Subject: Quadcopter for our light shows

Hello,

We stage drone shows, and next season we want our own aircraft: a small quadcopter that flies as one coloured point of light. We need 2,000 a year.

In the air, each of the four rotors must be able to lift 4.9 N, for fast climbs and gusts. Ready to fly, the aircraft may weigh 750 g at most. A show needs 15 minutes aloft with the lamp at full white, leaving a fifth of the charge in the pack. The lamp shines down at the audience, mixes any colour and takes at least 8 W at full white. A fault in the lamp must not stop the motors.

On the ground, the aircraft stands on flat mats and must stay within a 550 mm square with its propellers turning. One leg may touch down first. For transport it goes, with antenna and propellers on, into a case cell of 380 x 220 mm, 150 mm high. Nights are damp, with light rain at times.

Our crew swaps packs by hand, without tools, in about ten seconds. A propeller must change with one hand tool, and it must be impossible to fasten one of the wrong hand. Motors are changed in our workshop, without soldering.

Two things are fixed, because we already own them:
- The battery pack: 11.1 V, 3,000 mAh, 190 g, 105 x 36 x 26 mm, with an XT60 socket in one end, centred 20.7 mm above its underside.
- The satellite antenna: 26.5 mm across, 44.7 mm tall, with an SMA plug in its foot. It must stand upright with a clear view of the sky.

The maker moulds plastics and cuts and machines sheet metal. Its moulds fill no wall thinner than 0.8 mm, and it does not cut carbon-fibre laminate.

Please send us a design we can build from.

Regards

## Design

**1. What the rotors must lift**

I start with a mass budget of 590 g, but the pieces as drawn add up to about 681 g, so I size with that. The weight is 0.681 x 9.81 = 6.7 N, or 1.7 N a rotor in hover. Full lift is 4 x 4.9 = 19.6 N, 2.9 times the weight. The other cases are a landing on one leg and a foot dragged sideways.

**2. Propellers too large for the case**

A rigid frame with whole discs two abreast in the 220 mm cell could carry discs of 110 mm at most. Ideal hover power rises as the disc shrinks, so 82 W with 225 mm propellers becomes 82 x 225 / 110 = 168 W, and the flight lasts about 9 minutes. Folding only the blades, or parking them lengthwise, lets the motors stand 195 mm apart, for discs of 170 mm: 82 x 225 / 170 = 109 W and about 13 minutes. I keep 225 mm propellers on a 250 mm motor square, which leaves 25 mm between discs, and fold the frame.

Each arm swings 125 degrees about a vertical post at (±47, ±34). The front arms fold back first, then the rear arms fold forward beneath them. The blades fold too.

**3. Two arm heights from one set of posts**

Arms that pass each other need different heights. Spacers of two lengths would do it but add pieces. Each pivot needs a spring and a detent plate anyway, so these lie under the front arms and over the rear ones. That makes the 6.7 mm step, and all four posts are alike.

The posts stand in the chassis and are tied at the top by a 1 mm aluminium plate. Full lift puts 4.9 x 0.12 = 0.59 N m on a post.

**4. Holding an arm open**

A clamp screw would need a tool and could be forgotten. Instead, three domed studs in the arm sit on the slopes of three holes in a sprung plate and draw the arm's heel against a block on the chassis.

- Seven disc springs press with about 200 N (170 to 230). The slope is 34 degrees and the studs sit at 6 mm, so 200 x tan 34° x 0.006 = 0.8 N m. Friction should bring release to about 1.3 N m, or 11 N at the motor.
- A dragged rear foot, with the whole weight on it and as much again sideways, asks 6.7 x 0.12 = 0.8 N m. I want 0.9 N m, so the hold relies on friction. With 170 N it is 1.3 x 170 / 200 = 1.1 N m; this must be measured greased, and the springs stiffened if it is too little.
- The springs also keep the arm flat: 170 N x 8 mm, to the edge of the shim, is 1.4 N m against 4.9 x 0.128 = 0.63 N m.
- Folded, the arm settles in the next holes about 7.5 degrees short of its stop.

**5. A thin arm that stays stiff**

A 3 mm arm in glass-filled nylon, at 6 GPa, would bend up by 4.9 x 111³ / (3 x 6,000 x 41) = 9 mm at full lift. A deeper one would push the two arm heights apart. I use 3 mm aluminium 6061-T6, pocketed from below to a 0.8 mm skin with a zigzag rib against twist. It bends by 4.9 x 111³ / (3 x 69,000 x 23) = 1.4 mm. Where the pockets begin, stress is 465 N mm x 1.77 / 26 = 32 MPa.

**6. Motors and blades**

A bought 1,400 rpm/V outrunner drives each propeller directly. It gives 0.0068 N m an ampere. Hover takes 0.024 N m against 0.035 rated; full lift takes 0.073 N m, or 10.7 A. The controller's 20 A channels are set to 11 A, the most that the motor bears.

The moulds fill no wall under 0.8 mm, so the blade's trailing edge is 0.9 mm thick out to the tip, which is 0.82 mm square to its slope. An edge of 0.3 mm would have less drag but miss the limit by 0.5 mm. With a suction of 0.2 times the dynamic pressure on the extra 0.6 mm, the blunt edge costs 2 x 0.2 x 0.6 x 743² x 0.0006 x 0.1125⁴ / 4 = 0.003 N m at full lift and 0.001 N m in hover. Both are in the figures above.

At the 9,000 rpm limit a 3.5 g blade pulls 0.0035 x 0.052 x 942² = 160 N on its hinge. The rivet is held in the hub below and the cap above. Its 2.2 mm tail carries 80 / 3.8 = 21 MPa in shear.

One shoulder screw holds each propeller. Two drive pegs stand 6 mm from the axis on anticlockwise rotors and 4.4 mm on clockwise ones. A wrong propeller stands on its 3 mm pegs. A screw with 3 mm of thread would just reach the mouth of its hole, so this one has 2.4 mm and ends 0.6 mm short.

**7. Legs that clear the folding arms**

A leg under a front motor would strike the rear arm as the front arm folds. The front legs therefore stand on the chassis near the pivots, and the rear legs under the rear motors. The front feet are only 72 mm apart.

**8. A pack that changes by hand**

A strap is slow and leaves a plug to join. The pack lies in a tray that slides in from the rear onto a fixed XT60 plug and latches on both sides. The tray's front wall blocks the socket of a pack laid in upside down. There is 2.5 mm over the pack for swelling.

**9. A lamp cooled outside the hull**

Inside the hull the LEDs would heat the pack. The lamp board, with 32 addressable LEDs that each mix red, green, blue and white, is bonded to a 0.8 mm aluminium plate that hangs 2.5 mm below the hull, in the open air, with a milky dome beneath. At 15 mA a colour the LEDs could take 32 x 4 x 0.015 A x 5 V = 9.6 W; the flight board holds full white to 5 V x 1.8 A = 9 W. The lamp has its own fused, current-limited converter, so a short there leaves the flight supply alone; that circuit isn't in the model yet.

**10. Boards and leads**

The speed controller sits lowest and the flight board above the top plate, on silicone grommets. The antenna stands on the canopy at x = -42, about 24 mm outside the nearest disc. Motor leads pass through slots in the arms as crimped contacts and click into plugs, so a motor changes without solder. A slide switch under the canopy ledge shuts the aircraft down on the ground.

**Making**

- Chassis, legs, hubs, caps, blades: PA6-GF30, injection moulded. 2,000 sets a year carry simple moulds; walls need draft.
- Canopy, hull, tray: PC-ABS, moulded; the hull needs two slides for its side vents. Diffuser: PC, moulded.
- Arms: milled from 3 mm sheet, hard anodised. Posts: turned aluminium, hard anodised.
- Top plate, heat plate, detent plates: laser-cut.
- Rivets: headed from stainless wire.
- Lamp and flight boards: FR4, etched and reflowed. These, the posts and the rivets are outside the maker's trades and need suppliers.
- Bought: motors, controller, LEDs, springs, studs, connectors, screws.

**Assembly**

1. Inserts and posts into the chassis; then controller with battery plug, and switch.
2. Hull from below, then front legs.
3. Motors and rear legs onto the arms; thread the leads.
4. Stack shims, springs, detent plates and arms on the posts; plug in the motors.
5. Top plate, flight board, lamp, diffuser.
6. Canopy with antenna.
7. Propellers, riveted beforehand, then the pack.

A motor change takes off the canopy, flight board and top plate.

**Check against the brief**

- 550 mm square: met, 250 + 225 = 475 mm.
- Flat mats: met, with four feet level and the weight between them.
- Case cell: met, about 332 x 180 x 131 mm with the arms in their folded detents and the blades turned outward.
- 750 g: about 681 g by estimate, without the flight board's components, for which 69 g is left; to be weighed; 91 g over my own budget.
- 4.9 N a rotor: the arm's 32 MPa is far below its yield of 275 MPa, with fatigue at its slots to be worked out; the motor needs 10.7 A of the 11 A that it bears, so for short climbs only; lift to be tested, and a larger motor chosen if it fails.
- 15 minutes: to be tested. Hover shaft power is 4 x 0.024 x 429 = 41 W, so about 82 W at half efficiency and 98 W with the lamp and boards. 33.3 Wh x 0.8 / 98 W gives 16 minutes.
- Lamp 8 W, any colour: 9 W at full white by the flight board's limit; power, colours and temperature are to be tested.
- Lamp fault: separate supply, to be drawn, then tested with a short.
- Pack swap: no tools, met; ten seconds to be tested.
- Propeller with one hand tool: met, with a 1.5 mm hex key. Wrong hand barred: met, with 3 mm of peg against 2.4 mm of thread.
- Motor without soldering: met.
- One-leg landing: a rear arm bears the weight, 6.7 N against 42 N at yield; for the impact I need your landing speed, then it is to be tested.
- Rain: drains and weep holes are there, but the motors are open and the boards need a coating, not specified so far; to be tested.
- Fixed pack and antenna: met for the antenna, upright, with its top 131 - 94 = 37 mm above the propellers. The pack has 0.15 mm a side in its tray, so yours must be measured before the mould is cut.
- 0.8 mm walls: met at the blade's trailing edge, with 0.82 mm square to its slope, and at the hub's web, with just 0.8 mm beside its cores; the edge's filling, and that of the narrow tip, is to be tested.

Weak spots: an arm yields at about 4.9 x 275 / 32 = 42 N at the motor, so a crash can bend it. Hard climbs may pass through the arms' twisting resonance, which needs a vibration run. The lamp stands only 8 mm above the mat; the legs must grow if a landing touches it.

design.py (build123d, millimetres) builds the pieces and their assembly, and ends with product, the parts list, where each made piece names the folder of its shop programs. Its other words: bodies: what moves as one, the first standing still; joins: how the copies of a body hold; joints: a tree, each at 0 in the pose drawn; after: joints that move first; holds_by: the pair that keeps a setting, or hand, or load; flexible: thin and springy; stops: copies that meet at the end of a range; followers: pushed along until they touch; springs: their two ends; cables: drawn only; order: each copy with the way it comes from, and how far; show: about six seconds of the product at work; set: formed after fitting; comes_out: pulls right out; limbs: a latch, tab or flap that bends as part of its piece; yearly: how many are made in a year; spec: the ratings, loads, sizes and flows of such a product; drives: what moves each axis; tools: tool points with their payload; balances: it walks, flies, swims or balances. Part 1 of 3:

FILE: design.py
"""Light-show quadcopter with folding arms and propellers. X forward, Y left, Z up."""
import functools
import math

from build123d import *


# ---- Axes and levels
MOTOR_AT = 125  # in x and y
PIVOT_X, PIVOT_Y = 47, 34
ARM_ANGLE, FOLD = 44, 125  # open arm against the x axis; how far it folds
CORNERS = [(1, -1), (1, 1), (-1, 1), (-1, -1)]  # front right, front left, rear left, rear right
HUB_ANGLES = [11, -43, 59, -59]
BLADE_SWINGS = [(24, 30), (-7, -8), (-10, -11), (13, 8)]
DRAFT = 1  # degrees, on moulded walls

# ---- Chassis
FLOOR_Z, FLOOR_T = 50.5, 2.5
DECK_Z = FLOOR_Z + FLOOR_T
WAIST_X, WAIST_Y, BLOCK_Y = 20.5, 24.8, 25.9
LUG_R = 11.5
TUB_X, TUB_WALL, TUB_FLARE = 62, 1.8, 0.4
BOW = [(TUB_X, 21.6), (70, 19.2), (79, 14.4), (83, 9.5)]
STERN = [(-TUB_X, 21.6), (-70, 19), (-77, 15.5)]
BOW_TOP, STERN_TOP = 63.5, 60.8
TAB_T, TAB_SLOT = 4, (5, 1.8)
FRONT_TAB_Z, REAR_TAB_Z = 59.4, 54.5
FRONT_TAB = [(64, 20.2), (65, 21.8), (78, 24.4), (85.3, 23.4), (85.5, 20.2), (79, 19.4), (75.5, 15.6), (70, 18.4)]
REAR_TAB = [(-63.5, 20.2), (-64, 23.5), (-76, 28.5), (-85, 28.2), (-85, 25), (-79, 24), (-74.5, 16), (-70, 18.2)]
FRONT_TAB_EYE, REAR_TAB_EYE = (77, 21.5, 12), (-75, 25, -22)  # x, y, angle
TUBS = [(BOW, BOW_TOP, FRONT_TAB, FRONT_TAB_Z, FRONT_TAB_EYE), (STERN, STERN_TOP, REAR_TAB, REAR_TAB_Z, REAR_TAB_EYE)]
STOP_IN, STOP_OUT, STOP_CORE = 11.6, 18.5, 2.4  # radii about the pivot; cored hole
FLOOR_WINDOWS = [(0, 22, 24), (-32, 18, 25), (32, 18, 25), (-54.5, 11, 24)]  # x, length, width
CLAMP_X, CLAMP_T, CLAMP_POST, CLAMP_SLOT = 45, 2, 2, 2.6  # forks that pinch the motor leads ahead of their plugs
CANOPY_SCREWS = [(78, 6), (78, -6), (-68, 9), (-68, -9)]
PILLAR_D, PILLAR_TOP, PILLAR_BORE, PILLAR_WEB = 7.6, 59, 4.4, 2
PILLAR_HOLE = 2.6  # ISO 273 coarse for M2
HULL_SCREWS = [(x, y) for x in (-21.5, 43) for y in (-22, 22)]
M2_CLEAR, M3_CLEAR, TAPPING_CLEAR, TAPPING_PILOT = 2.2, 3.2, 2.4, 1.8
LEAD_IN = 0.3

# ---- Arms: u along the arm from its pivot, v toward the side on which it folds
ARM_T, ROOT_R, PAD_R = 3, 10.5, 14
ARM_BACK = [(7.8, -7), (80, -7)]
ARM_NOTCH = [(98, 9.2), (86.5, 8.2), (82, 11.2)]
SHOULDER_R, SHOULDER_ANGLE = 18.2, 39
HEEL_R, HEEL_ANGLE, HEEL_WIDTH, HEEL_ROOT = 15.5, 191, 12, 40  # widths in degrees; it clears the folded rear motor
ARM_CORNER_R = 1.1
LEAD_SLOT, LEAD_SLOT_CHAMFER = (9, 3.6), 0.5
LEAD_D = 2.8  # three thin-wall PTFE wires of 22 AWG, 1.1 across, in a sleeve of 0.2
ROOT_SLOT = (18.5, 0.5, 15)  # u, v, angle
LEAD_ANGLE, LEAD_SLOT_R = 205, 17.5  # where the leads leave the motor
MOTOR_PCD, CLIP_HOLE = 16, 7  # four M2 on a 16 mm circle
ARM_SKIN, POCKET_R = 0.8, 2.1  # over the pockets of the underside, and in their corners
BEAM_POCKETS = [  # the flanges widen toward the root, and a zigzag rib between them braces the arm against twist
    [(24.5, -2.9), (64.4, -4.8), (49.6, 8.5), (24.5, 7.3)], [(51.4, 8.6), (66, -4.7), (82.6, 9.9)],
    [(67.6, -4.9), (80, -5.5), (95.5, -4), (82, 7.7)], [(85.1, 6.6), (97.7, -4.3), (97.7, 7.7)]]
PAD_POCKET_R, PAD_POCKET_SHIFT, PAD_SPOKE, PAD_RECESS_D = 12.2, 0.6, 4.4, 11.6  # shifted away from the lead slot; a spoke bears each motor screw

# ---- Arm pivots
FLANGE_D, FLANGE_T, JOURNAL_D, JOURNAL_PLAY, POST_PILOT_D = 16, 1, 6, 0.08, 5  # journal and bore are hard anodised, which leaves 0.03 of play, and greased
POST_THREAD = 6  # M3 in both ends
SHIM_T, ARM_STEP = 0.2, 6.7  # the front arms lie so much higher than the rear ones
REAR_ARM_Z = DECK_Z + SHIM_T
PLATE_Z, PLATE_T = REAR_ARM_Z + ARM_STEP + ARM_T + SHIM_T, 1
POST_NIP = 0.1  # the post ends so far inside floor and top plate: its screws nip them and then seat on metal
# Detent: three domed studs in the arm sit on the slopes of three holes in a sprung plate, and draw the heel against its stop.
# They leave the holes at 1.3 N m (11 N at the motor), against 0.11 in flight and 0.9 from a dragging foot. The next holes keep the arm folded.
STUD_AT, STUD_ANGLES, STUD_D, STUD_L, STUD_HEAD = 6, (60, 180, 300), 2, 2.5, (3.5, 1.2)
DETENT_D, DETENT_T, DETENT_HOLE, DETENT_BORE = 16.6, 1, 2.6, 6.2
FORK_R, FORK_W, FORK_PLAY = 15, 2.4, 0.05  # the plate's fork slides on the stop block
# Seven disc springs DIN 2093 B 12.5 in series, squeezed by 1.1 of their 2.45: 200 N, and 170 to 230 over the sheet's tolerance
DISCS, SPRING_D, SPRING_BORE, SPRING_T = 7, 12.5, 6.2, 0.5
PLATE_LUG_R, PLATE_HALF, PLATE_BORE, DRIVER_D = 8, 25, 6.1, 4.6
PLATE_WINDOWS = [(-2, 32, 25), (27.5, 21, 36), (-32.5, 21, 36)]  # x, length, width
PLATE_END_NOTCH = (44, 5)  # length and depth
PLATE_NOTCH, SWITCH_WINDOW = (15, 6), (8, 4.6)  # length and depth

# ---- Legs
LEG_WALL, FOOT_R = 1.4, 1.2
REAR_LEG_D, REAR_FOOT_D, REAR_FLANGE_T = 11.8, 8.8, 3
FRONT_LEG_D, FRONT_FOOT_D, FRONT_FLANGE_T, FRONT_FLANGE_R = 14.6, 9.6, 3, 9.5
FRONT_LEG_Y, FRONT_LEG_SCREW, FRONT_LEG_FLAT = 36, (11, -3.5), 8.7
LEG_BOSS_H = 1.8

# ---- Canopy. Rows: x, roof half width and height, crease half width and height, half width at the rim
CANOPY_ROWS = [(-81, 12.7, 72, 17, 68.6, 17.6), (-68, 16.9, 79.5, 22, 74.8, 23.2), (-56, 19.4, 83.8, 25.6, 78.4, 27.4), (-40, 21, 85.9, 28.4, 81, 30.8),
               (-25, 21.3, 86, 29, 81.3, 31.6), (38, 21.3, 86, 29, 81.3, 31.6), (50, 21.1, 85.7, 28.7, 80.9, 31.2), (66, 18.5, 83, 25.2, 77.8, 27.2),
               (80, 13.6, 78.5, 18.8, 73.4, 20), (95, 7.6, 72.8, 11, 68.6, 11.5)]
CANOPY_WALL, RIM_Z, SKIRT_Z = 1.2, 66.7, 61
TAIL_X, NOSE_X, BAND_X, BAND_STEP = -80, 94.5, 90, 0.5
LEDGE_Y, EAR_X, EAR_Y, EAR_TOP, EAR_R, EAR_EDGE = 33, 61, 46.5, 70, 11, 1.2
EAR_SLOPE = (18.5, 41)  # x where the ear leaves the ledge and where it reaches its full width
ANTENNA_X, SEAT_Z, COLLAR_TOP = -42, 86.3, 89.3
SEAT_T, SEAT_PAD_D = 2.4, 25  # bears the pull of the antenna on its seal
COLLAR_R, COLLAR_BORE_R, COLLAR_FOOT = 15.5, 13.5, (20, 81)
SMA_HOLE, SMA_FLAT = 6.5, 2.95  # D-hole for an SMA bulkhead jack
BOSS_D, INSERT_D, INSERT_L = 5.6, 3, 4

# ---- Hull. Rows: z, then x and half width along the bow
HULL_Z, HULL_HALF, HULL_WALL, HULL_DRAFT = 19, 26.2, 1.4, 1.2
HULL_BOW_X = 44
HULL_ROWS = [(HULL_Z, (56, 24.8), (64, 21.6), (70, 17), (74, 12)), (47, (60, 25.2), (70, 22.2), (79, 17.8), (86, 13)), (RIM_Z, (60, 25.8), (71, 22.8), (81, 18.2), (88.5, 14))]
HULL_TOP, HULL_NOTCH_Z, HULL_NOSE_X = RIM_Z - 0.2, FRONT_TAB_Z - 0.2, 81
MOUTH = [(-33.4, HULL_Z + HULL_WALL), (-44, FLOOR_Z)]  # the slanted rear edge
VENT = [(-13.5, 26.8), (34, 26.8), (27.5, 43.4), (-19.5, 43.4)]
VENT_RADII, VENT_RECESS = (3, 1.5, 6, 6), 0.4
SLOTS, SLOT_PITCH, SLOT_W, SLOT_L, SLOT_LEAN, SLOT_MID = 8, 5.7, 2.7, 14.6, 17, (7, 35.1)
SWITCH_X, SWITCH_NOTCH = 9.6, (7, 60)  # the opening under the right ledge: its width and its sill
COLUMN_D, RAIL_Y, RAIL_W, RAIL_RAMP = 4.6, 14.5, 1.4, 5
GUIDE_Y, GUIDE_T, GUIDE_H = 19.3, 1.4, 5  # ribs that lead the tray, with 0.15 of play a side
CATCH_X, CATCH_L, CATCH_Y = -29.6, 1.8, 23.8
LEAD_X, LEAD_Y, LEAD_HOLE = -5, 22.4, (10, 4)  # the way of the lamp lead, which passes its plug
DRAINS, DRAIN_D = [(66, 0), *((x, sy * LEAD_Y) for x in (-15, 10, 35) for sy in (-1, 1))], 3
ACCESS_D = 5  # the driver's way to the front canopy screws

# ---- Lamp: the heat plate hangs in the open air under the hull
LAMP_X = (HULL_SCREWS[0][0] + HULL_SCREWS[-1][0]) / 2
HEAT_X, HEAT_R, HEAT_T, HEAT_GAP = (-32, 50), 4, 0.8, 2.5
HEAT_Z = HULL_Z - HEAT_GAP - HEAT_T
LAMP_SIZE, LAMP_R, LAMP_T, PAD_T = (52, 32), 4, 1, 0.25
LAMP_Z = HEAT_Z - PAD_T - LAMP_T
LAMP_SOCKET_Y = 15.1  # its mouth
LED, LED_GRID, LED_PITCH, LED_Y = (5, 1.6), (8, 4), (6.2, 6.4), -1.9  # width and height; columns and rows, set off from the socket
DOME, DOME_R, DOME_Z, DOME_TAPER, DOME_EDGE, DIFFUSER_WALL = (58, 38), 6.5, 8, 10, 2.8, 1.2
DIFFUSER_EAR, DIFFUSER_EAR_T, DIFFUSER_NOTCH, WEEP_D = 6, 1.4, (9.6, 5.7), 1.5

# ---- Battery and tray
PACK, PACK_X = (105, 36, 26), -48
PACK_FRONT = PACK_X + PACK[0]
TRAY_Z, TRAY_T, TRAY_WALL, TRAY_PLAY, FOAM_T = 20.9, 1.1, 1.7, 0.15, 2
PACK_Z = TRAY_Z + TRAY_T  # leaves 2.5 over the pack, a tenth of its thickness, for swelling
TRAY_TOP = FLOOR_Z - 0.25  # the tray runs under the chassis floor, the pack does not
CHEEK_X, KERB_T, KERB_H = -28, 1, 5.5
FRONT_WALL_H, HORN_Y = 11, (13.5, 18)  # the wall bars the socket of a pack that is upside down
PROW, PROW_RISE = (12, 13), 1.6  # length, and half width at its tip
LATCH_Y, LATCH_T, LATCH_H, HOOK, HOOK_L, LATCH_SWING = 23.6, 1.9, 15, 0.9, 3, 4
GRIP_X, GRIP_PITCH, GRIP_Y = -42.6, 2.4, 24.4  # far enough from the root for a pinch of 25 N
XT60, XT60_L, XT60_LEAD_IN = (16, 8.5), 16, 0.8  # XT60 plug; with the chamfers of nose and mouth it finds a socket that is 1.6 off
XT60_EAR_X, XT60_EAR_Y, XT60_EAR = 65, 11.5, (8, 4)
XT60_Z = PACK_Z + 20.7

# ---- Boards
STACK = 30.5  # the usual hole pattern of a flight stack
ESC_SIZE, ESC_Z, ESC_T, ESC_BOSS_D = (54, 37), 56, 1.6, 5
MOTOR_PLUG, MOTOR_PLUG_Y = (9, 10, 5), 8
GH_PITCH, GH_BODY, GH_PLUG_L, GH_WIRE_Z, BARB = 1.25, (4.05, 4.25), 3.1, 1.9, 0.35  # JST GH, side entry: depth and height of the socket; how far the plug stands out
HARNESS_Y, SWITCH_SOCKET_Y = 15.4, 11  # the mouths of the sockets under the flight board
SWITCH, SWITCH_LEVER, SWITCH_PIN, SWITCH_PIN_PITCH, SWITCH_TRAVEL = (8.5, 3.7, 3.5), (2, 1.5, 3), (0.6, 0.4, 3.2), 2.5, 2
SWITCH_Y, CRADLE_T = -25.6, 1.4  # the face from which its lever stands out
FLIGHT_X, FLIGHT_HALF, FLIGHT_BOW, FLIGHT_T = (-27, 71), 24.5, (50, 14), 1.2
COMPASS_AT, COMPASS_TONGUE = (-54, 14), 5  # on a tongue, far from the speed controller; the battery leads give 0.01 uT an ampere across it
FLIGHT_HOLES = [(x, y * STACK / 2) for x in (-19, -19 + 2 * STACK) for y in (-1, 1)]
STANDOFF_H, GROMMET_LIP, GROMMET_HOLE, GROMMET_D = 5, 1.2, 3.5, 5
SHOULDER_SCREW = (2.5, 3, 2.4)  # shoulder diameter and length, thread length; it squeezes the grommet's lips by a quarter
FLIGHT_Z = PLATE_Z + PLATE_T + STANDOFF_H + (SHOULDER_SCREW[1] - FLIGHT_T) / 2
COAX_AT = (-22.5, 0)

# ---- Motor, from its mounting face
MOTOR_D, BASE_D, BASE_H, TUBE_D, TUBE_TOP = 25, 23, 4.4, 9.6, 17
BELL_Z, SEAM_Z, BELL_TOP, PROP_SEAT = 5, 15.3, 19.5, 23
STATOR_D, STATOR_Z, STATOR_H, TEETH, MAGNETS, AIR_GAP, MAGNET_T = 20, 6.8, 8, 12, 14, 0.25, 1
TOOTH_W, COIL_W = 1.8, 3.2
SHAFT_D, BEARING_D, BEARING_W = 3, 8, 3
SPIGOT_D, SPIGOT_H, PEG_D, PEG_H = 5, 4, 2.4, 3
PEG_R = {"CCW": 6, "CW": 4.4}  # a propeller of the wrong hand stands on its pegs, and its screw cannot reach the thread

# ---- Propeller
HUB_D, HUB_T, HUB_GAP, CAP_T = 20.5, 3, 2.8, 2.3
HINGE_R, BAR_W, CAP_BULGE_R, HUB_LOBE_R = 9.5, 10.4, 6.2, 4.4
WEB = (7.8, 13)  # between hub and cap; the folded blades stop on it
BLADE_FOLD = 97
PROP_SCREW, PROP_SCREW_HEAD = (3, 3, 2.4), (4.5, 1.3)  # shoulder diameter and length, thread length, which is less than PEG_H; the shoulder seats on the spigot
RIVET_D, RIVET_HEAD, RIVET_TAIL_D, RIVET_SET, RIVET_SEAT = 3, (4.6, 0.9), 2.2, (3.4, 0.5), (5, 0.8)
RIVET_BORE, RIVET_SINK = 1.5, 0.3  # the tail is semi-tubular: its bore, and how far that reaches into the cap
RIVET_PLAY, BLADE_PLAY = 0.05, 0.2
TONGUE_R, TONGUE_L, TONGUE_T = 4.8, 13, 2.6
BLADE_Z = PROP_SEAT + HUB_T + HUB_GAP / 2
# Rows: distance from the hinge, leading edge (across, up), trailing edge (across, up), thickness
BLADE_ROWS = [(4, 4.3, 0, -4.3, 0, 2), (10, 5.3, 0.4, -5.2, -0.6, 2), (16, 7.2, 1.2, -7.2, -3.2, 2), (23, 10, 2, -10.8, -6.6, 1.9), (29.5, 12, 2.4, -12.8, -8.8, 1.8),
              (36, 11.8, 2.4, -12.5, -8.3, 1.7), (60, 9.6, 1.9, -10, -4.8, 1.45), (81, 7.7, 1.4, -7.8, -2.3, 1.25), (87, 6.5, 1.2, -7.1, -1.8, 1.2),
              (93, 2.7, 0.6, -6.6, -1.2, 1.1), (99, -1.6, 0, -7.5, -0.7, 1), (102.7, -4.3, -0.2, -8, -0.5, 1)]
TRAILING_EDGE, CAMBER = 0.9, 0.05
NOSE_L, TAIL_L, LEAST_T = 0.9, 1.05, 0.9  # behind the round nose the blade is no thinner than the mould fills
FULLNESS = [(0, 0.25), (0.15, 0.8), (0.35, 1), (0.7, 0.65), (1, 0)]  # share of the way from nose to tail, and of the thickness over the least

# ---- Antenna
ANTENNA_D, ANTENNA_TOP, RADOME_WALL, ANTENNA_BASE_H = 26.5, 131, 1, 11
SMA_D, SMA_PITCH, SMA_L, SMA_AF, SMA_NUT_T = 6.35, 0.706, 10.5, 8, 1.8  # SMA, 1/4-36
SEAL_BORE, SEAL_CORD, SEAL_GROOVE = 20, 1.5, (2.1, 1.2)

BOTTOM = (Align.CENTER, Align.CENTER, Align.MIN)
TOP = (Align.CENTER, Align.CENTER, Align.MAX)


def polar(r, angle, about=(0, 0)):
    return about[0] + r * math.cos(math.radians(angle)), about[1] + r * math.sin(math.radians(angle))


def slope(angle):
    return math.tan(math.radians(angle))


def both_sides(half):
    """A closed outline from its left half."""
    return [*half, *((x, -y) for x, y in reversed(half))]


def outline(points, plane=Plane.XY):
    face = Face(Wire.make_polygon(points))
    return plane * (face if face.normal_at().Z > 0 else Face(Wire.make_polygon(points[::-1])))


def across(points, reach=200):
    """A side view (x, z) drawn right through the product."""
    return Solid.extrude(outline(points, Plane.XZ.offset(reach)), (0, 2 * reach, 0))


def row_at(rows, x):
    """The row at x, on curves that pass through the given rows and never overshoot."""
    rates = [[(v - u) / (b[0] - a[0]) for u, v in zip(a, b)] for a, b in zip(rows, rows[1:])]
    slopes = [rates[0], *([2 * p * q / (p + q) if p * q > 0 else 0 for p, q in zip(a, b)] for a, b in zip(rates, rates[1:])), rates[-1]]
    k = max(min(sum(r[0] <= x for r in rows) - 1, len(rows) - 2), 0)
    h = rows[k + 1][0] - rows[k][0]
    t = (x - rows[k][0]) / h
    return [(1 + 2 * t) * (1 - t) ** 2 * a + t * (1 - t) ** 2 * h * p + t * t * (3 - 2 * t) * b + t * t * (t - 1) * h * q for a, b, p, q in zip(rows[k], rows[k + 1], slopes[k], slopes[k + 1])]


def stations(rows, count):
    return [rows[0][0] + (rows[-1][0] - rows[0][0]) * k / (count - 1) for k in range(count)]


def peg(d, z0, z1, at=(0, 0), draft=0.5):
    """A moulded boss or core pin, d across at z0, which narrows toward z1."""
    return Solid.make_cone(d / 2, d / 2 - abs(z1 - z0) * slope(draft), abs(z1 - z0), Plane((*at, z0), z_dir=(0, 0, z1 - z0)))


def rod(d, z0, z1, at=(0, 0)):
    return Solid.make_cylinder(d / 2, abs(z1 - z0), Plane((*at, min(z0, z1))))


def lead_in(d, z, way, at=(0, 0)):
    """The chamfer at the mouth of a hole that runs from z up (1) or down (-1)."""
    return Solid.make_cone(d / 2 + LEAD_IN, d / 2 - 0.1, LEAD_IN + 0.1, Plane((*at, z), z_dir=(0, 0, way)))


MOTOR_UV = polar(math.hypot(MOTOR_AT - PIVOT_X, MOTOR_AT - PIVOT_Y), math.degrees(math.atan2(MOTOR_AT - PIVOT_Y, MOTOR_AT - PIVOT_X)) - ARM_ANGLE)
MOTOR_HOLES = [polar(MOTOR_PCD / 2, 45 + 90 * k) for k in range(4)]
ARM_MOTOR_HOLES = [polar(MOTOR_PCD / 2, LEAD_ANGLE + 45 + 90 * k, MOTOR_UV) for k in range(4)]
ARM_SLOTS = [ROOT_SLOT, (*polar(LEAD_SLOT_R, LEAD_ANGLE, MOTOR_UV), LEAD_ANGLE)]
ARM_STUDS = [polar(STUD_AT, angle) for angle in STUD_ANGLES]
STOP_FOLDED, STOP_OPEN = ARM_ANGLE + SHOULDER_ANGLE + FOLD + 0.2, ARM_ANGLE + HEEL_ANGLE - 0.2  # the faces of the stop block
FORK_ANGLE = (STOP_FOLDED + STOP_OPEN) / 2
DOME_OF_STUD = (STUD_HEAD[0] ** 2 / 4 + STUD_HEAD[1] ** 2) / (2 * STUD_HEAD[1])
HOLE_EDGE = DETENT_HOLE / 2 - STUD_AT * math.radians(ARM_ANGLE + STUD_ANGLES[1] - FORK_ANGLE)  # from the stud's axis, with the arm open
DETENT_LIFT = round(DOME_OF_STUD - math.sqrt(DOME_OF_STUD ** 2 - HOLE_EDGE ** 2), 2)
DETENT_GAP = STUD_HEAD[1] - DETENT_LIFT
SPRING_SET = ARM_STEP - DETENT_GAP - DETENT_T
POST_ENDS = (FLOOR_Z + POST_NIP - DECK_Z, PLATE_Z + PLATE_T - POST_NIP - DECK_Z)
PIVOTS = [(sx * PIVOT_X, sy * PIVOT_Y) for sx, sy in CORNERS]
ESC_HOLES = [(sx * STACK / 2, sy * STACK / 2) for sx, sy in CORNERS]
LEG_SCREWS = [(PIVOT_X + k * FRONT_LEG_SCREW[0], sy * (FRONT_LEG_Y + FRONT_LEG_SCREW[1])) for sy in (-1, 1) for k in (-1, 1)]
XT60_SCREWS = [(XT60_EAR_X, -XT60_EAR_Y), (XT60_EAR_X, XT60_EAR_Y)]
LAMP_HOLES = [(x - LAMP_X, y) for x, y in HULL_SCREWS]
LEDS = [(LAMP_X + (k - (LED_GRID[0] - 1) / 2) * LED_PITCH[0], LED_Y + (n - (LED_GRID[1] - 1) / 2) * LED_PITCH[1]) for k in range(LED_GRID[0]) for n in range(LED_GRID[1])]
MOTOR_PLUG_Z = ESC_Z + ESC_T + MOTOR_PLUG[2] / 2
SWITCH_Z = PLATE_Z - 0.1 - SWITCH[1] / 2


# ---------------------------------------------------------------- frame

def arm_pockets():
    """Their plan: four along the beam, and four between the spokes of the motor pad."""
    with BuildSketch() as plan:
        with Locations(polar(-PAD_POCKET_SHIFT, LEAD_ANGLE, MOTOR_UV)):
            Circle(PAD_POCKET_R)
        with Locations(MOTOR_UV):
            for turn in (-45, 45):
                Rectangle(2 * PAD_R, PAD_SPOKE, rotation=LEAD_ANGLE + turn, mode=Mode.SUBTRACT)
        add([outline(corners) for corners in BEAM_POCKETS])
        fillet(plan.vertices(), POCKET_R)
    return plan.sketch


def make_arm():
    """Front left and rear right."""
    reach = math.dist(ARM_BACK[1], MOTOR_UV)
    tangent = math.degrees(math.atan2(MOTOR_UV[1] - ARM_BACK[1][1], MOTOR_UV[0] - ARM_BACK[1][0]) - math.asin(PAD_R / reach)) - 90
    back_angle = math.degrees(math.asin(ARM_BACK[0][1] / ROOT_R))
    pad_start, pad_end = polar(PAD_R, tangent, MOTOR_UV), polar(PAD_R, 148, MOTOR_UV)
    heel = [polar(r, a) for r, a in ((ROOT_R, HEEL_ANGLE), (HEEL_R, HEEL_ANGLE), (HEEL_R, HEEL_ANGLE + HEEL_WIDTH), (ROOT_R, HEEL_ANGLE + HEEL_ROOT))]
    with BuildPart() as arm:
        with BuildSketch() as plan:
            with BuildLine():
                Polyline(polar(ROOT_R, back_angle), ARM_BACK[1], pad_start)
                ThreePointArc(pad_start, polar(PAD_R, 30, MOTOR_UV), pad_end)
                Polyline(pad_end, *ARM_NOTCH, polar(SHOULDER_R, SHOULDER_ANGLE), polar(ROOT_R, SHOULDER_ANGLE))
                ThreePointArc(polar(ROOT_R, SHOULDER_ANGLE), polar(ROOT_R, 120), heel[0])
                Polyline(*heel)
                ThreePointArc(heel[-1], polar(ROOT_R, 270), polar(ROOT_R, back_angle))
            make_face()
            for corner, r in [(ARM_BACK[1], 40), (polar(ROOT_R, back_angle), 3), *((p, 4) for p in ARM_NOTCH), (polar(SHOULDER_R, SHOULDER_ANGLE), 2),
                              (polar(ROOT_R, SHOULDER_ANGLE), ARM_CORNER_R), *((p, ARM_CORNER_R) for p in heel)]:
                fillet(plan.vertices().sort_by_distance((*corner, 0))[0], r)
            Circle(JOURNAL_D / 2, mode=Mode.SUBTRACT)
            with Locations(MOTOR_UV):
                Circle(CLIP_HOLE / 2, mode=Mode.SUBTRACT)
            with Locations(*ARM_MOTOR_HOLES):
                Circle(M2_CLEAR / 2, mode=Mode.SUBTRACT)
            with Locations(*ARM_STUDS):
                Circle(STUD_D / 2, mode=Mode.SUBTRACT)
            for u, v, angle in ARM_SLOTS:
                with Locations((u, v)):
                    SlotOverall(*LEAD_SLOT, rotation=angle, mode=Mode.SUBTRACT)
        extrude(amount=ARM_T / 2, both=True)
        chamfer([e for face in arm.faces().filter_by(Plane.XY) for slot in face.inner_wires() if len(slot.edges()) > 1 for e in slot.edges()], LEAD_SLOT_CHAMFER)
        with BuildSketch(Plane.XY.offset(-ARM_T / 2)):
            add(arm_pockets())
            with Locations(MOTOR_UV):
                Circle(PAD_RECESS_D / 2)
        extrude(amount=ARM_T - ARM_SKIN, mode=Mode.SUBTRACT)
    return arm.part


def make_mirrored_arm():
    """Front right and rear left, where it lies turned over, pockets down."""
    with BuildPart() as arm:
        add(mirror(make_arm(), Plane.XY, mode=Mode.PRIVATE))
    return arm.part


def make_top_plate():
    with BuildPart() as plate:
        with BuildSketch() as plan:
            Rectangle(2 * (PIVOT_X + PLATE_LUG_R), 2 * PLATE_HALF)
            for x, y in PIVOTS:
                with Locations((x, y)):
                    Circle(PLATE_LUG_R)
                with Locations((x, math.copysign(PLATE_HALF + PIVOT_Y, y) / 2)):
                    Rectangle(2 * PLATE_LUG_R, PIVOT_Y - PLATE_HALF)
            fillet([v for v in plan.vertices() if abs(abs(v.Y) - PLATE_HALF) < 0.01], 5)
            with Locations((LEAD_X, PLATE_HALF), (LEAD_X, -PLATE_HALF)):  # lamp lead and harness
                Rectangle(PLATE_NOTCH[0], 2 * PLATE_NOTCH[1], mode=Mode.SUBTRACT)
            fillet([v for v in plan.vertices() if abs(v.X - LEAD_X) < PLATE_NOTCH[0]], 1.5)
            with PolarLocations(PIVOT_X + PLATE_LUG_R, 2):
                Rectangle(2 * PLATE_END_NOTCH[1], PLATE_END_NOTCH[0], mode=Mode.SUBTRACT)
            fillet([v for v in plan.vertices() if abs(v.X) > PIVOT_X and abs(v.Y) < PLATE_HALF], 1.5)
            with Locations((SWITCH_X, SWITCH_Y + SWITCH[2] + SWITCH_WINDOW[1])):
                RectangleRounded(*SWITCH_WINDOW, 1.5, mode=Mode.SUBTRACT)
            for x, length, width in PLATE_WINDOWS:
                with Locations((x, 0)):
                    RectangleRounded(length, width, 4, mode=Mode.SUBTRACT)
            with Locations(*HULL_SCREWS[2:]):  # the driver's way to the hull screws, with the arms folded
                Circle(DRIVER_D / 2, mode=Mode.SUBTRACT)
            with Locations(*((x, y + math.copysign(DRIVER_D / 2, y)) for x, y in HULL_SCREWS[:2])):
                SlotCenterToCenter(DRIVER_D, DRIVER_D, rotation=90, mode=Mode.SUBTRACT)
            with Locations(*PIVOTS):
                Circle(PLATE_BORE / 2, mode=Mode.SUBTRACT)
            with Locations(*FLIGHT_HOLES):
                Circle(M2_CLEAR / 2, mode=Mode.SUBTRACT)
        extrude(amount=PLATE_T)
    return plate.part


def make_pivot_post():
    """The origin is on top of the flange, which takes the springs' force; M3 in both ends."""
    foot, top = POST_ENDS
    with BuildPart() as post:
        Cylinder(FLANGE_D / 2, FLANGE_T, align=TOP)
        Cylinder(POST_PILOT_D / 2, -foot, align=TOP)
        Cylinder((JOURNAL_D - JOURNAL_PLAY) / 2, top, align=BOTTOM)
        ends = post.edges().filter_by(GeomType.CIRCLE).group_by(Axis.Z)
        chamfer(ends[0] + ends[-1], LEAD_IN)
        Hole(1.5)
    return post.part


def make_detent_plate():
    """Its fork points along x."""
    half = (STOP_OPEN - STOP_FOLDED) / 2
    root = polar(FORK_PLAY, half + 90, polar(STOP_IN, half))
    tip = polar(FORK_R - STOP_IN, half, root)
    back = polar(FORK_W, half + 90, tip)
    throat = polar(-1, half, root)
    with BuildPart() as plate:
        with BuildSketch() as plan:
            Circle(DETENT_D / 2)
            add(outline(both_sides([polar(-FORK_R + 4, half, back), back, tip, throat])))
            fillet([v for v in plan.vertices() if v.X > 0], 0.5)
            Circle(DETENT_BORE / 2, mode=Mode.SUBTRACT)
            with PolarLocations(STUD_AT, len(STUD_ANGLES)):
                Circle(DETENT_HOLE / 2, mode=Mode.SUBTRACT)
        extrude(amount=DETENT_T / 2, both=True)
    return plate.part


def tub(plan, widest, top, inset=0.0, floor=FLOOR_Z):
    """The bow or stern of the chassis, which flares up to its tabs; or what lies inset from its outer face."""
    way = math.copysign(1, plan[0][0])
    (x0, y0), (x1, y1) = plan[:2]
    start = (x0 - way * 3, y0 + 3 * (y0 - y1) / abs(x1 - x0))
    levels = []
    for z, off in ((floor, -inset), (widest, TUB_FLARE - inset * 1.1), (top, TUB_FLARE - 0.1 - inset * 0.95)):
        wire = outline(both_sides([start, *plan[1:]]), Plane.XY.offset(z)).outer_wire()
        levels.append(wire.offset_2d(off, Kind.INTERSECTION) if off else wire)
    return Solid.make_loft(levels, ruled=True)


def past_tub_start(way):
    return across([(way * (TUB_X - 0.2), FLOOR_Z - 1), (way * (TUB_X + 0.8), RIM_Z), (way * 150, RIM_Z), (way * 150, FLOOR_Z - 1)])


def stop_block():
    """The heel of the open arm meets one face, the shoulder of the folded arm the other."""
    pivot, folded, opened = (PIVOT_X, PIVOT_Y), STOP_FOLDED, STOP_OPEN
    inner = BLOCK_Y - 1.6
    return [polar(STOP_IN, folded, pivot), polar(STOP_OUT, folded, pivot), (26.5, BLOCK_Y), (WAIST_X, BLOCK_Y), (WAIST_X, inner), (26, inner), (31, 22),
            polar(HEEL_R + 1, opened, pivot), polar(STOP_IN, opened, pivot)]


def wall(x0, x1, y0, y1, z0, z1):
    """A moulded rib that stands on z0, with its draft."""
    with BuildPart() as rib:
        extrude(outline([(x0, y0), (x1, y0), (x1, y1), (x0, y1)], Plane.XY.offset(z0)), z1 - z0, taper=0.5)
    return rib.part


def make_chassis():
    pivot = (PIVOT_X, PIVOT_Y)
    lug = [polar(LUG_R, a, pivot) for a in (135, 80, 25)]
    with BuildPart() as chassis:
        with BuildSketch(Plane.XY.offset(FLOOR_Z)):
            with BuildLine():
                Polyline((0, 0), (0, WAIST_Y), (WAIST_X - 0.2, WAIST_Y), (WAIST_X - 0.2, BLOCK_Y + 0.2), (lug[0][0] - lug[0][1] + BLOCK_Y + 0.2, BLOCK_Y + 0.2), lug[0])
                ThreePointArc(*lug)
                Polyline(lug[2], (TUB_X - 0.6, 30.5), (TUB_X - 0.6, 22.4), (TUB_X + 0.2, 20.6), (TUB_X + 1, 20), (TUB_X + 1, 0), (0, 0))
            make_face()
            mirror(about=Plane.YZ)
            mirror(about=Plane.XZ)
            with Locations(*LEG_SCREWS):
                Circle(BOSS_D / 2 + 0.1)
        extrude(amount=FLOOR_T)
        for plan, top, tab, z, eye in TUBS:
            widest = z + TAB_T / 2
            add((tub(plan, widest, top) & past_tub_start(math.copysign(1, tab[0][0]))) - tub(plan, widest, top + 1, TUB_WALL, DECK_Z))
            with BuildPart(mode=Mode.PRIVATE) as horn:
                extrude(outline(tab, Plane.XY.offset(z)), TAB_T)
                chamfer(horn.edges().filter_by(Plane.XY), 0.5)
                with BuildSketch(Plane.XY.offset(widest)):
                    with Locations(eye[:2]):
                        SlotOverall(*TAB_SLOT, rotation=eye[2])
                extrude(amount=TAB_T / 2, both=True, taper=-DRAFT, mode=Mode.SUBTRACT)
                mirror(about=Plane.XZ)
            add(horn.part)
        for sx, sy in CORNERS:
            extrude(outline([(sx * x, sy * y) for x, y in stop_block()], Plane.XY.offset(DECK_Z)), PLATE_Z - DECK_Z, taper=0.6)
            x, y = polar(HEEL_R - 1, 221, pivot)
            add(peg(STOP_CORE, PLATE_Z, DECK_Z, (sx * x, sy * y)), mode=Mode.SUBTRACT)
            x0, x1, y, half = sx * CLAMP_X - CLAMP_T / 2, sx * CLAMP_X + CLAMP_T / 2, sy * MOTOR_PLUG_Y, CLAMP_SLOT / 2 + CLAMP_POST
            add(wall(x0, x1, y - half, y + half, DECK_Z, PLATE_Z - 0.2))
            with BuildSketch(Plane.YZ.offset(x0)):
                with Locations((y, MOTOR_PLUG_Z)):
                    Circle(CLAMP_SLOT / 2)
                    Trapezoid(CLAMP_SLOT + 4 * CLAMP_SLOT * slope(DRAFT), 2 * CLAMP_SLOT, 90 + DRAFT, align=(Align.CENTER, Align.MIN))
            extrude(amount=CLAMP_T, mode=Mode.SUBTRACT)
        for at in PIVOTS:  # seats of the posts
            add(rod(FLANGE_D + 0.2, DECK_Z - FLANGE_T, DECK_Z, at), mode=Mode.SUBTRACT)
        for at in LEG_SCREWS:
            add(peg(BOSS_D, DECK_Z, DECK_Z + LEG_BOSS_H, at, DRAFT))
            add(rod(INSERT_D, FLOOR_Z, DECK_Z + LEG_BOSS_H, at), mode=Mode.SUBTRACT)
        half, back = SWITCH[0] / 2 + 0.05, SWITCH_Y + SWITCH[2] + 0.1  # the cradle of the switch
        add(wall(SWITCH_X - half - CRADLE_T, SWITCH_X + half + CRADLE_T, -WAIST_Y + 0.1, back + CRADLE_T, DECK_Z, PLATE_Z - 0.2))
        with BuildSketch(Plane.XY.offset(SWITCH_Z - SWITCH[1] / 2)):
            with Locations((SWITCH_X, back)):
                Rectangle(2 * half, SWITCH[2] + 1, align=(Align.CENTER, Align.MAX))
                Rectangle(2 * half - 2.4, 2 * CRADLE_T + 1)
        extrude(amount=SWITCH[1] + 1, taper=-0.5, mode=Mode.SUBTRACT)
        with BuildSketch(Plane.XY.offset(DECK_Z)):
            with Locations((SWITCH_X, back - 0.6)):
                Rectangle(2 * half - 2.4, SWITCH[2], align=(Align.CENTER, Align.MAX))
        extrude(amount=SWITCH_Z - DECK_Z, taper=-0.5, mode=Mode.SUBTRACT)
        for at in ESC_HOLES:
            add(peg(ESC_BOSS_D, DECK_Z, ESC_Z, at, DRAFT))
            add([peg(TAPPING_PILOT, ESC_Z, FLOOR_Z, at), lead_in(TAPPING_PILOT, ESC_Z, -1, at)], mode=Mode.SUBTRACT)
        for at in CANOPY_SCREWS:
            add(peg(PILLAR_D, DECK_Z, PILLAR_TOP, at, DRAFT))
            add([peg(PILLAR_BORE + 0.2, FLOOR_Z, PILLAR_TOP - PILLAR_WEB, at), rod(PILLAR_HOLE, FLOOR_Z, PILLAR_TOP, at)], mode=Mode.SUBTRACT)
        with BuildSketch(Plane.XY.offset(FLOOR_Z)):
            for x, length, width in FLOOR_WINDOWS:
                with Locations((x, 0)):
                    RectangleRounded(length, width, 4)
            with Locations((PACK_FRONT + XT60_L / 2, 0)):  # the battery plug drops through, with its leads on
                RectangleRounded(XT60_L + 0.4, XT60[0] + 0.4, 0.5)
            with Locations((LEAD_X, WAIST_Y)):
                RectangleRounded(LEAD_HOLE[0], 2 * (WAIST_Y - LEAD_Y) + LEAD_HOLE[1], 1.5)
            for places, d in ((PIVOTS, POST_PILOT_D + 0.1), (HULL_SCREWS, TAPPING_CLEAR), (XT60_SCREWS, M2_CLEAR)):
                with Locations(*places):
                    Circle(d / 2)
        extrude(amount=FLOOR_T, mode=Mode.SUBTRACT)
    return chassis.part


def hollow_peg(top_d, foot_d, top):
    """A leg's tapered peg, standing on z = 0, and its core."""
    with BuildPart() as leg:
        Cone(foot_d / 2, top_d / 2, top, align=BOTTOM)
        fillet(leg.edges().group_by(Axis.Z)[0], FOOT_R)
    with BuildPart() as core:
        with Locations((0, 0, LEG_WALL + 0.4)):
            Cone(foot_d / 2 - LEG_WALL, top_d / 2 - LEG_WALL + 0.1, top + 2, align=BOTTOM)
        fillet(core.edges().group_by(Axis.Z)[0], 1)
    return leg.part, core.part


def make_rear_leg():
    shank, core = hollow_peg(REAR_LEG_D, REAR_FOOT_D, REAR_ARM_Z - REAR_FLANGE_T)
    with BuildPart() as leg:
        with BuildSketch(Plane.XY.offset(REAR_ARM_Z)):
            Circle(PAD_R)
            with Locations(*MOTOR_HOLES):
                Circle(M2_CLEAR / 2, mode=Mode.SUBTRACT)
        extrude(amount=-REAR_FLANGE_T)
        chamfer(leg.edges().group_by(Axis.Z)[0].sort_by(SortBy.LENGTH)[-1], 0.5)
        add(shank)
        add(core, mode=Mode.SUBTRACT)
    return leg.part


def make_front_leg():
    shank, core = hollow_peg(FRONT_LEG_D, FRONT_FOOT_D, FLOOR_Z - FRONT_FLANGE_T)
    ears = [(k * FRONT_LEG_SCREW[0], FRONT_LEG_SCREW[1]) for k in (-1, 1)]
    with BuildPart() as leg:
        with BuildSketch(Plane.XY.offset(FLOOR_Z)) as flange:
            Circle(FRONT_FLANGE_R)
            Polygon((14.5, -FRONT_LEG_FLAT), (13.6, -1), polar(FRONT_FLANGE_R, 45), polar(FRONT_FLANGE_R, 135), (-13.6, -1), (-14.5, -FRONT_LEG_FLAT), align=None)
            split(bisect_by=Plane.XZ.offset(FRONT_LEG_FLAT), keep=Keep.BOTTOM)  # flat beside the hull
            fillet([v for v in flange.vertices() if abs(v.X) > 12], 2)
            with Locations(*ears):
                Circle(M2_CLEAR / 2, mode=Mode.SUBTRACT)
        extrude(amount=-FRONT_FLANGE_T)
        add(shank)
        add(core, mode=Mode.SUBTRACT)
    return leg.part


# ---------------------------------------------------------------- canopy

def canopy_section(x, inset):
    _, roof, top, crease, knee, rim = row_at(CANOPY_ROWS, x)
    before, after = row_at(CANOPY_ROWS, x - 0.5), row_at(CANOPY_ROWS, x + 0.5)
    down, inward = (inset * math.hypot(1, after[i] - before[i]) for i in (2, 5))
    foot = SKIRT_Z - 2 - inset
    half = [(rim + (rim - crease) * (RIM_Z - foot) / (knee - RIM_Z) - inward, foot), (crease - 0.9 * inward, knee - 0.62 * down), (roof - 0.3 * inward, top - down)]
    return Wire.make_polygon([*((x, y, z) for y, z in half), *((x, -y, z) for y, z in reversed(half))])


def between_ends(inset):
    low, high = DECK_Z - 1, COLLAR_TOP + 3
    lean = (high - low) / 2 * slope(1.5)
    return across([(TAIL_X + inset - lean, low), (NOSE_X - inset + lean, low), (NOSE_X - inset - lean, high), (TAIL_X + inset + lean, high)])


def ears(inset):
    """The ledge and its four ears, which cover the arm pivots."""
    x0, x1 = EAR_SLOPE
    side = [(-EAR_X, EAR_Y), (-x1, EAR_Y), (-x0, LEDGE_Y), (x0, LEDGE_Y), (x1, EAR_Y), (EAR_X, EAR_Y)]
    with BuildPart() as part:
        with BuildSketch(Plane.XY.offset(RIM_Z - inset)) as plan:
            add(outline(both_sides(side)))
            fillet([v for v in plan.vertices() if abs(v.X) > EAR_X - 1], EAR_R)
            fillet([v for v in plan.vertices() if abs(v.X) < x1 + 1], 5)
            if inset:
                offset(amount=-inset)
        extrude(amount=EAR_TOP - RIM_Z, taper=2)
        fillet(part.faces().sort_by(Axis.Z)[-1].edges(), max(EAR_EDGE - inset, 0.3))
    return part.part


@functools.cache
def canopy_body(inset=0.0):
    """The canopy as a full body, or what lies inset from its outer face."""
    with BuildPart() as body:
        add(Solid.make_loft([canopy_section(x, inset) for x in stations(CANOPY_ROWS, 23)]))
        if not inset:
            add(Solid.make_loft([canopy_section(x, -BAND_STEP) for x in (BAND_X, CANOPY_ROWS[-1][0])], ruled=True))
        add(between_ends(inset), mode=Mode.INTERSECT)
        add(ears(inset))
    return body.part


def above_rim(lift=0.0):
    step = -EAR_X - 1
    return across([(-150, SKIRT_Z + lift), (step - 1, SKIRT_Z + lift), (step, RIM_Z + lift), (150, RIM_Z + lift), (150, 150), (-150, 150)])


def make_canopy():
    with BuildPart() as collar:
        with BuildSketch(Plane.XZ) as profile:
            Polygon((0, COLLAR_FOOT[1]), COLLAR_FOOT, (COLLAR_R + 0.2, SEAT_Z + 1), (COLLAR_R, COLLAR_TOP), (COLLAR_BORE_R + 0.1, COLLAR_TOP), (COLLAR_BORE_R, SEAT_Z), (0, SEAT_Z), align=None)
            fillet(profile.vertices().group_by(Axis.Y)[-1], 0.7)
        revolve(axis=Axis.Z)
    with BuildPart() as canopy:
        add(canopy_body())
        with Locations((ANTENNA_X, 0)):
            add(collar.part)
        add(canopy_body(CANOPY_WALL), mode=Mode.SUBTRACT)
        add(above_rim(), mode=Mode.INTERSECT)
        add(peg(2 * COLLAR_R, COLLAR_FOOT[1] - 1, SEAT_Z - CANOPY_WALL, (ANTENNA_X, 0), 15), mode=Mode.SUBTRACT)
        add(peg(SEAT_PAD_D, SEAT_Z - CANOPY_WALL / 2, SEAT_Z - SEAT_T, (ANTENNA_X, 0), 30))
        with BuildSketch(Plane.XY.offset(SEAT_Z)):
            with Locations((ANTENNA_X, 0)):
                Circle(SMA_HOLE / 2)
            split(bisect_by=Plane.XZ.offset(SMA_FLAT), keep=Keep.BOTTOM)
        extrude(amount=-SEAT_T, mode=Mode.SUBTRACT)
        for at in CANOPY_SCREWS:
            roof = row_at(CANOPY_ROWS, at[0])[2]
            add(peg(BOSS_D, PILLAR_TOP, roof + 2, at, -0.5) & canopy_body(CANOPY_WALL / 2))
            add([rod(INSERT_D, PILLAR_TOP, PILLAR_TOP + INSERT_L, at), peg(INSERT_D, PILLAR_TOP + INSERT_L, roof - 2.6, at)], mode=Mode.SUBTRACT)
    return canopy.part


# ---------------------------------------------------------------- hull, lamp and battery tray

def hull_half(z):
    return HULL_HALF + (z - HULL_Z) * slope(HULL_DRAFT)


@functools.cache
def hull_body(inset=0.0):
    """The hull as a full body, open toward the rear, or what lies inset from its outer face."""
    levels = []
    for k, (z, *bow) in enumerate(HULL_ROWS):
        z += inset * (1, 0.3, 1)[k]
        half, rear = hull_half(z) - inset, MOUTH[1][0] - 3 - inset
        left = [(HULL_BOW_X, half, z), *((x - inset * f, y - inset * g, z) for (x, y), f, g in zip(bow, (0.2, 0.4, 0.6, 1), (1, 0.95, 0.85, 0.6)))]
        right = [(x, -y, z) for x, y, _ in left]
        way = Vector(left[-1]) - Vector(left[-2])
        levels.append(Wire([Edge.make_line((rear, half, z), left[0]), Edge.make_spline(left, [(1, 0, 0), way.normalized()]), Edge.make_line(left[-1], right[-1]),
                            Edge.make_spline(right[::-1], [Vector(-way.X, way.Y).normalized(), (-1, 0, 0)]), Edge.make_line(right[0], (rear, -half, z)), Edge.make_line((rear, -half, z), (rear, half, z))]))
    return Solid.make_loft(levels, ruled=True)

def hull_rim():
    """The rim in side view: under the chassis lugs, up to the canopy between the arms and at the nose."""
    panel, bow = WAIST_X - 0.5, TUB_X - 0.2
    return [MOUTH[1], (-panel, FLOOR_Z), (-panel + 1, HULL_TOP), (panel - 1, HULL_TOP), (panel, FLOOR_Z), (bow, FLOOR_Z), (bow + 0.6, HULL_NOTCH_Z),
            (HULL_NOSE_X, HULL_NOTCH_Z), (HULL_NOSE_X + 0.5, HULL_TOP), (150, HULL_TOP)]


def vent(sy, reach=2):
    """The recessed panel and its slanted slots, as the room that they take from one side of the hull."""
    def side(depth):
        return Plane((0, sy * (hull_half(0) - depth), 0), x_dir=(1, 0, 0), z_dir=(0, -1, sy * slope(HULL_DRAFT)))

    with BuildSketch() as panel:
        add(outline(VENT))
        for corner, r in zip(VENT, VENT_RADII):
            fillet(panel.vertices().sort_by_distance((*corner, 0))[0], r)
    with BuildSketch() as slots:
        with Locations(SLOT_MID):
            with GridLocations(SLOT_PITCH, 0, SLOTS, 1):
                SlotOverall(SLOT_L, SLOT_W, rotation=90 + SLOT_LEAN)
        add(offset(panel.sketch, -0.7, mode=Mode.PRIVATE), mode=Mode.INTERSECT)
    with BuildPart() as room:
        extrude(side(VENT_RECESS) * panel.sketch, reach, dir=(0, sy, 0))
        extrude(side(HULL_WALL + VENT_RECESS + 0.2) * slots.sketch, HULL_WALL + VENT_RECESS, dir=(0, sy, 0))
    return room.part


def access_holes():
    return [peg(ACCESS_D, FLOOR_Z, HULL_Z, at) for at in CANOPY_SCREWS[:2]]


def switch_notch():
    with BuildPart() as notch:
        with BuildSketch(Plane.XY.offset(SWITCH_NOTCH[1])):
            with Locations((SWITCH_X, -HULL_HALF)):
                Rectangle(SWITCH_NOTCH[0], 6)
        extrude(amount=RIM_Z - SWITCH_NOTCH[1], taper=-3)
    return notch.part


def make_hull():
    floor = HULL_Z + HULL_WALL
    with BuildPart() as hull:
        add(hull_body())
        add(hull_body(HULL_WALL), mode=Mode.SUBTRACT)
        add(across([(MOUTH[0][0], HULL_Z - 1), MOUTH[0], *hull_rim(), (150, HULL_Z - 1)]), mode=Mode.INTERSECT)
        for sy in (-1, 1):
            top = VENT[-1][1] + 1.5  # the wall steps in behind the panel
            backing = [(sy * (hull_half(z) - HULL_WALL - step), z) for z, step in ((floor - 0.5, -0.5), (floor - 0.5, VENT_RECESS), (top, VENT_RECESS), (top + 2, -0.5))]
            extrude(outline(backing, Plane.YZ.offset(HULL_SCREWS[0][0])), HULL_SCREWS[-1][0] - HULL_SCREWS[0][0], dir=(1, 0, 0))
            add(vent(sy), mode=Mode.SUBTRACT)
            # rails under the tray, ribs beside it and catches for its latches
            start = MOUTH[0][0]
            rail = [(start, floor - 0.3), (start, floor), (start + RAIL_RAMP, TRAY_Z), (PACK_FRONT, TRAY_Z), (PACK_FRONT, floor - 0.3)]
            extrude(outline(rail, Plane.XZ.offset(-sy * RAIL_Y)), RAIL_W, dir=(0, sy, 0))
            add(wall(HULL_SCREWS[0][0], PACK_FRONT, sy * GUIDE_Y, sy * (GUIDE_Y + GUIDE_T), floor, floor + GUIDE_H))
            side = HULL_HALF - 0.2
            extrude(outline([(CATCH_X, sy * CATCH_Y), (CATCH_X, sy * side), (CATCH_X - CATCH_L - 1.5, sy * side), (CATCH_X - CATCH_L + 0.8, sy * CATCH_Y)], Plane.XY.offset(floor)), LATCH_H + 2, taper=0.5)
        for x in (LEAD_X - LEAD_HOLE[0] / 2 - GUIDE_T - 0.2, LEAD_X + LEAD_HOLE[0] / 2 + 0.2):  # kerbs keep water from the lamp lead
            add(wall(x, x + GUIDE_T, GUIDE_Y + GUIDE_T / 2, HULL_HALF - 0.8, floor, floor + GUIDE_H - 0.5))
        for x, y in HULL_SCREWS:
            add([peg(COLUMN_D, FLOOR_Z, floor, (x, y), -0.5), peg(COLUMN_D + 0.4, HULL_Z, HULL_Z - HEAT_GAP, (x, y), DRAFT)])
            add(wall(x - GUIDE_T, x + GUIDE_T, y, math.copysign(HULL_HALF - 0.2, y), floor, FLOOR_Z))
            middle = (FLOOR_Z + HULL_Z - HEAT_GAP) / 2
            add([peg(TAPPING_PILOT + 0.05, FLOOR_Z, middle + 0.6, (x, y)), peg(TAPPING_PILOT + 0.05, HULL_Z - HEAT_GAP, middle - 0.6, (x, y))], mode=Mode.SUBTRACT)
        with BuildSketch(Plane.XY.offset(HULL_Z)):
            with Locations((LEAD_X, LEAD_Y)):
                RectangleRounded(*LEAD_HOLE, 0.6)
            with Locations(*DRAINS):
                Circle(DRAIN_D / 2)
        extrude(amount=HULL_WALL + GUIDE_H, mode=Mode.SUBTRACT)
        add([*access_holes(), switch_notch()], mode=Mode.SUBTRACT)
    return hull.part


def dome(inset):
    with BuildPart() as part:
        with BuildSketch(Plane.XY.offset(HEAT_Z)):
            RectangleRounded(DOME[0] - 2 * inset, DOME[1] - 2 * inset, DOME_R - inset)
        extrude(amount=HEAT_Z - DOME_Z - inset, dir=(0, 0, -1), taper=DOME_TAPER)
        fillet(part.faces().sort_by(Axis.Z)[0].edges(), DOME_EDGE - inset)
    return part.part


def plug_notch():
    """The lamp's plug goes in through it, sheltered by the heat plate."""
    with BuildPart() as notch:
        with BuildSketch(Plane.XY.offset(HEAT_Z - DIFFUSER_NOTCH[1])):
            with Locations((LEAD_X - LAMP_X, DOME[1] / 2 - 1)):
                Rectangle(DIFFUSER_NOTCH[0], 6)
        extrude(amount=DIFFUSER_NOTCH[1], taper=-3)
    return notch.part


def make_diffuser():
    with BuildPart() as diffuser:
        add(dome(0))
        with BuildSketch(Plane.XY.offset(HEAT_Z)):
            for x, y in LAMP_HOLES:
                root = (x - math.copysign(DIFFUSER_EAR + 1, x), y - math.copysign(DIFFUSER_EAR + 1, y))
                SlotCenterPoint(((x + root[0]) / 2, (y + root[1]) / 2), (x, y), DIFFUSER_EAR)
            with Locations(*LAMP_HOLES):
                Circle(TAPPING_CLEAR / 2, mode=Mode.SUBTRACT)
        extrude(amount=-DIFFUSER_EAR_T)
        add([dome(DIFFUSER_WALL), plug_notch()], mode=Mode.SUBTRACT)
        add([rod(WEEP_D, DOME_Z, DOME_Z + DIFFUSER_WALL, (sx * (DOME[0] / 2 - DOME_R), 0)) for sx in (-1, 1)], mode=Mode.SUBTRACT)
    return diffuser.part


def make_heat_plate():
    with BuildPart() as plate:
        with BuildSketch() as plan:
            with Locations((sum(HEAT_X) / 2 - LAMP_X, 0)):
                RectangleRounded(HEAT_X[1] - HEAT_X[0], 2 * HULL_HALF, HEAT_R)
            with Locations((LEAD_X - LAMP_X, HULL_HALF)):
                RectangleRounded(LEAD_HOLE[0], 2 * (HULL_HALF - LEAD_Y) + LEAD_HOLE[1], 1, mode=Mode.SUBTRACT)
            fillet([v for v in plan.vertices() if v.Y > HULL_HALF - 0.1 and abs(v.X + LAMP_X - LEAD_X) < LEAD_HOLE[0]], 1)
            with Locations(*LAMP_HOLES):
                Circle(TAPPING_CLEAR / 2, mode=Mode.SUBTRACT)
        extrude(amount=HEAT_T)
    return plate.part


def lamp_sheet(thickness, margin=0.0):
    with BuildPart() as sheet:
        with BuildSketch():
            RectangleRounded(LAMP_SIZE[0] + 2 * margin, LAMP_SIZE[1] + 2 * margin, LAMP_R + margin)
        extrude(amount=thickness)
    return sheet.part


def make_lamp_board():
    return lamp_sheet(LAMP_T)


def make_thermal_pad():
    """Adhesive on both sides: it carries the board, passes its heat and insulates it."""
    return lamp_sheet(PAD_T, 0.5)


FLIGHT_OUTLINE = [*both_sides([(FLIGHT_X[0], FLIGHT_HALF), (FLIGHT_BOW[0], FLIGHT_HALF), (FLIGHT_X[1], FLIGHT_BOW[1])]),
                  *((x, COMPASS_AT[1] + way * COMPASS_TONGUE) for x, way in ((FLIGHT_X[0], -1), (COMPASS_AT[0] - COMPASS_TONGUE, -1), (COMPASS_AT[0] - COMPASS_TONGUE, 1), (FLIGHT_X[0], 1)))]


def make_flight_board():
    with BuildPart() as board:
        with BuildSketch() as plan:
            add(outline(FLIGHT_OUTLINE))
            fillet([v for v in plan.vertices() if v.X < 0 and 0 < v.Y < FLIGHT_HALF - 1], 1.5)
            with Locations(*FLIGHT_HOLES):
                Circle(GROMMET_HOLE / 2, mode=Mode.SUBTRACT)
        extrude(amount=FLIGHT_T)
    return board.part


TRAY_BACK = PACK_X - FOAM_T


def under_prow():
    """The tray's underside in side view: the prow rises like a ski."""
    return [(-150, TRAY_Z), (PACK_FRONT + TRAY_WALL, TRAY_Z), (PACK_FRONT + PROW[0], TRAY_Z + PROW_RISE), (150, TRAY_Z + PROW_RISE)]


def make_battery_tray():
    """: a sled for the pack, with a latch arm on each side and a prow that finds the bay."""
    half, rear, nose = PACK[1] / 2 + TRAY_PLAY, TRAY_BACK - TRAY_WALL, PACK_FRONT + TRAY_WALL
    base, hook, outer, tip = Plane.XY.offset(TRAY_Z), CATCH_X + 0.2, half + KERB_T, PACK_FRONT + PROW[0]
    with BuildPart() as tray:
        extrude(outline(both_sides([(CHEEK_X - 1, outer), (nose, outer), (tip, PROW[1])]), base), KERB_H, taper=0.5)
        extrude(outline(both_sides([(nose + 0.1, half - 0.5), (tip - 1.2, PROW[1] - 0.8)]), base), KERB_H, taper=-0.5, mode=Mode.SUBTRACT)
        extrude(outline(both_sides([(CHEEK_X - 2, half), (PACK_FRONT, half)]), Plane.XY.offset(PACK_Z)), KERB_H, taper=-0.5, mode=Mode.SUBTRACT)
        extrude(outline(both_sides([(TRAY_BACK - 0.5, half + 0.5), (CHEEK_X, half + 0.5)]), base), TRAY_T)
        walls = [(rear, half + TRAY_WALL), (CHEEK_X, half + TRAY_WALL), (CHEEK_X, half + 0.1), (TRAY_BACK, half + 0.1)]
        extrude(outline(both_sides(walls), base), TRAY_TOP - TRAY_Z, taper=0.5)
        add(wall(PACK_FRONT - 0.01, nose, -HORN_Y[1], HORN_Y[1], PACK_Z, TRAY_TOP))
        add(Solid.extrude(outline([(way * (HORN_Y[0] + lean), z) for way, lean, z in ((-1, -1, PACK_Z + FRONT_WALL_H), (1, -1, PACK_Z + FRONT_WALL_H), (1, 0, TRAY_TOP), (-1, 0, TRAY_TOP))],
                                  Plane.YZ.offset(PACK_FRONT - 1)), (TRAY_WALL + 2, 0, 0)), mode=Mode.SUBTRACT)
        for sy in (-1, 1):
            inner = LATCH_Y - LATCH_T
            ribs = [(GRIP_X + k * GRIP_PITCH + dx, y) for k in range(3) for dx, y in ((0, LATCH_Y), (0.2, GRIP_Y), (1, GRIP_Y), (1.2, LATCH_Y))]  # for finger and thumb
            latch = [(rear + 0.3, half + 1), (rear + 0.3, LATCH_Y - 1), (rear + 1.3, LATCH_Y), *ribs,
                     (hook, LATCH_Y), (hook, LATCH_Y + HOOK), (hook + 0.7, LATCH_Y + HOOK), (hook + HOOK_L, inner + 1), (hook + HOOK_L, inner), (TRAY_BACK, inner), (TRAY_BACK, half + 1)]
            extrude(outline([(x, sy * y) for x, y in latch], base), LATCH_H, taper=0.5)
        with BuildSketch(base):
            with Locations((PACK_X + PACK[0] / 2, 0)):
                with GridLocations(33, 0, 3, 1):
                    RectangleRounded(27, 23, 4)
        extrude(amount=TRAY_T, mode=Mode.SUBTRACT)
        add(across([*under_prow(), (150, 150), (-150, 150)]), mode=Mode.INTERSECT)
    return tray.part


# ---------------------------------------------------------------- propellers

def camber_line(r, places):
    """Points (r, across, up) of the blade's mean line at fractions of its chord."""
    _, lead_y, lead_z, trail_y, trail_z, _ = row_at(BLADE_ROWS, r)
    arch = CAMBER * (lead_y - trail_y) * min((r - BLADE_ROWS[0][0]) / TONGUE_L, 1)
    return [(r, lead_y + (trail_y - lead_y) * f, lead_z + (trail_z - lead_z) * f + arch * 4 * f * (1 - f)) for f in places]


BLADE_STATIONS = stations(BLADE_ROWS, 26)
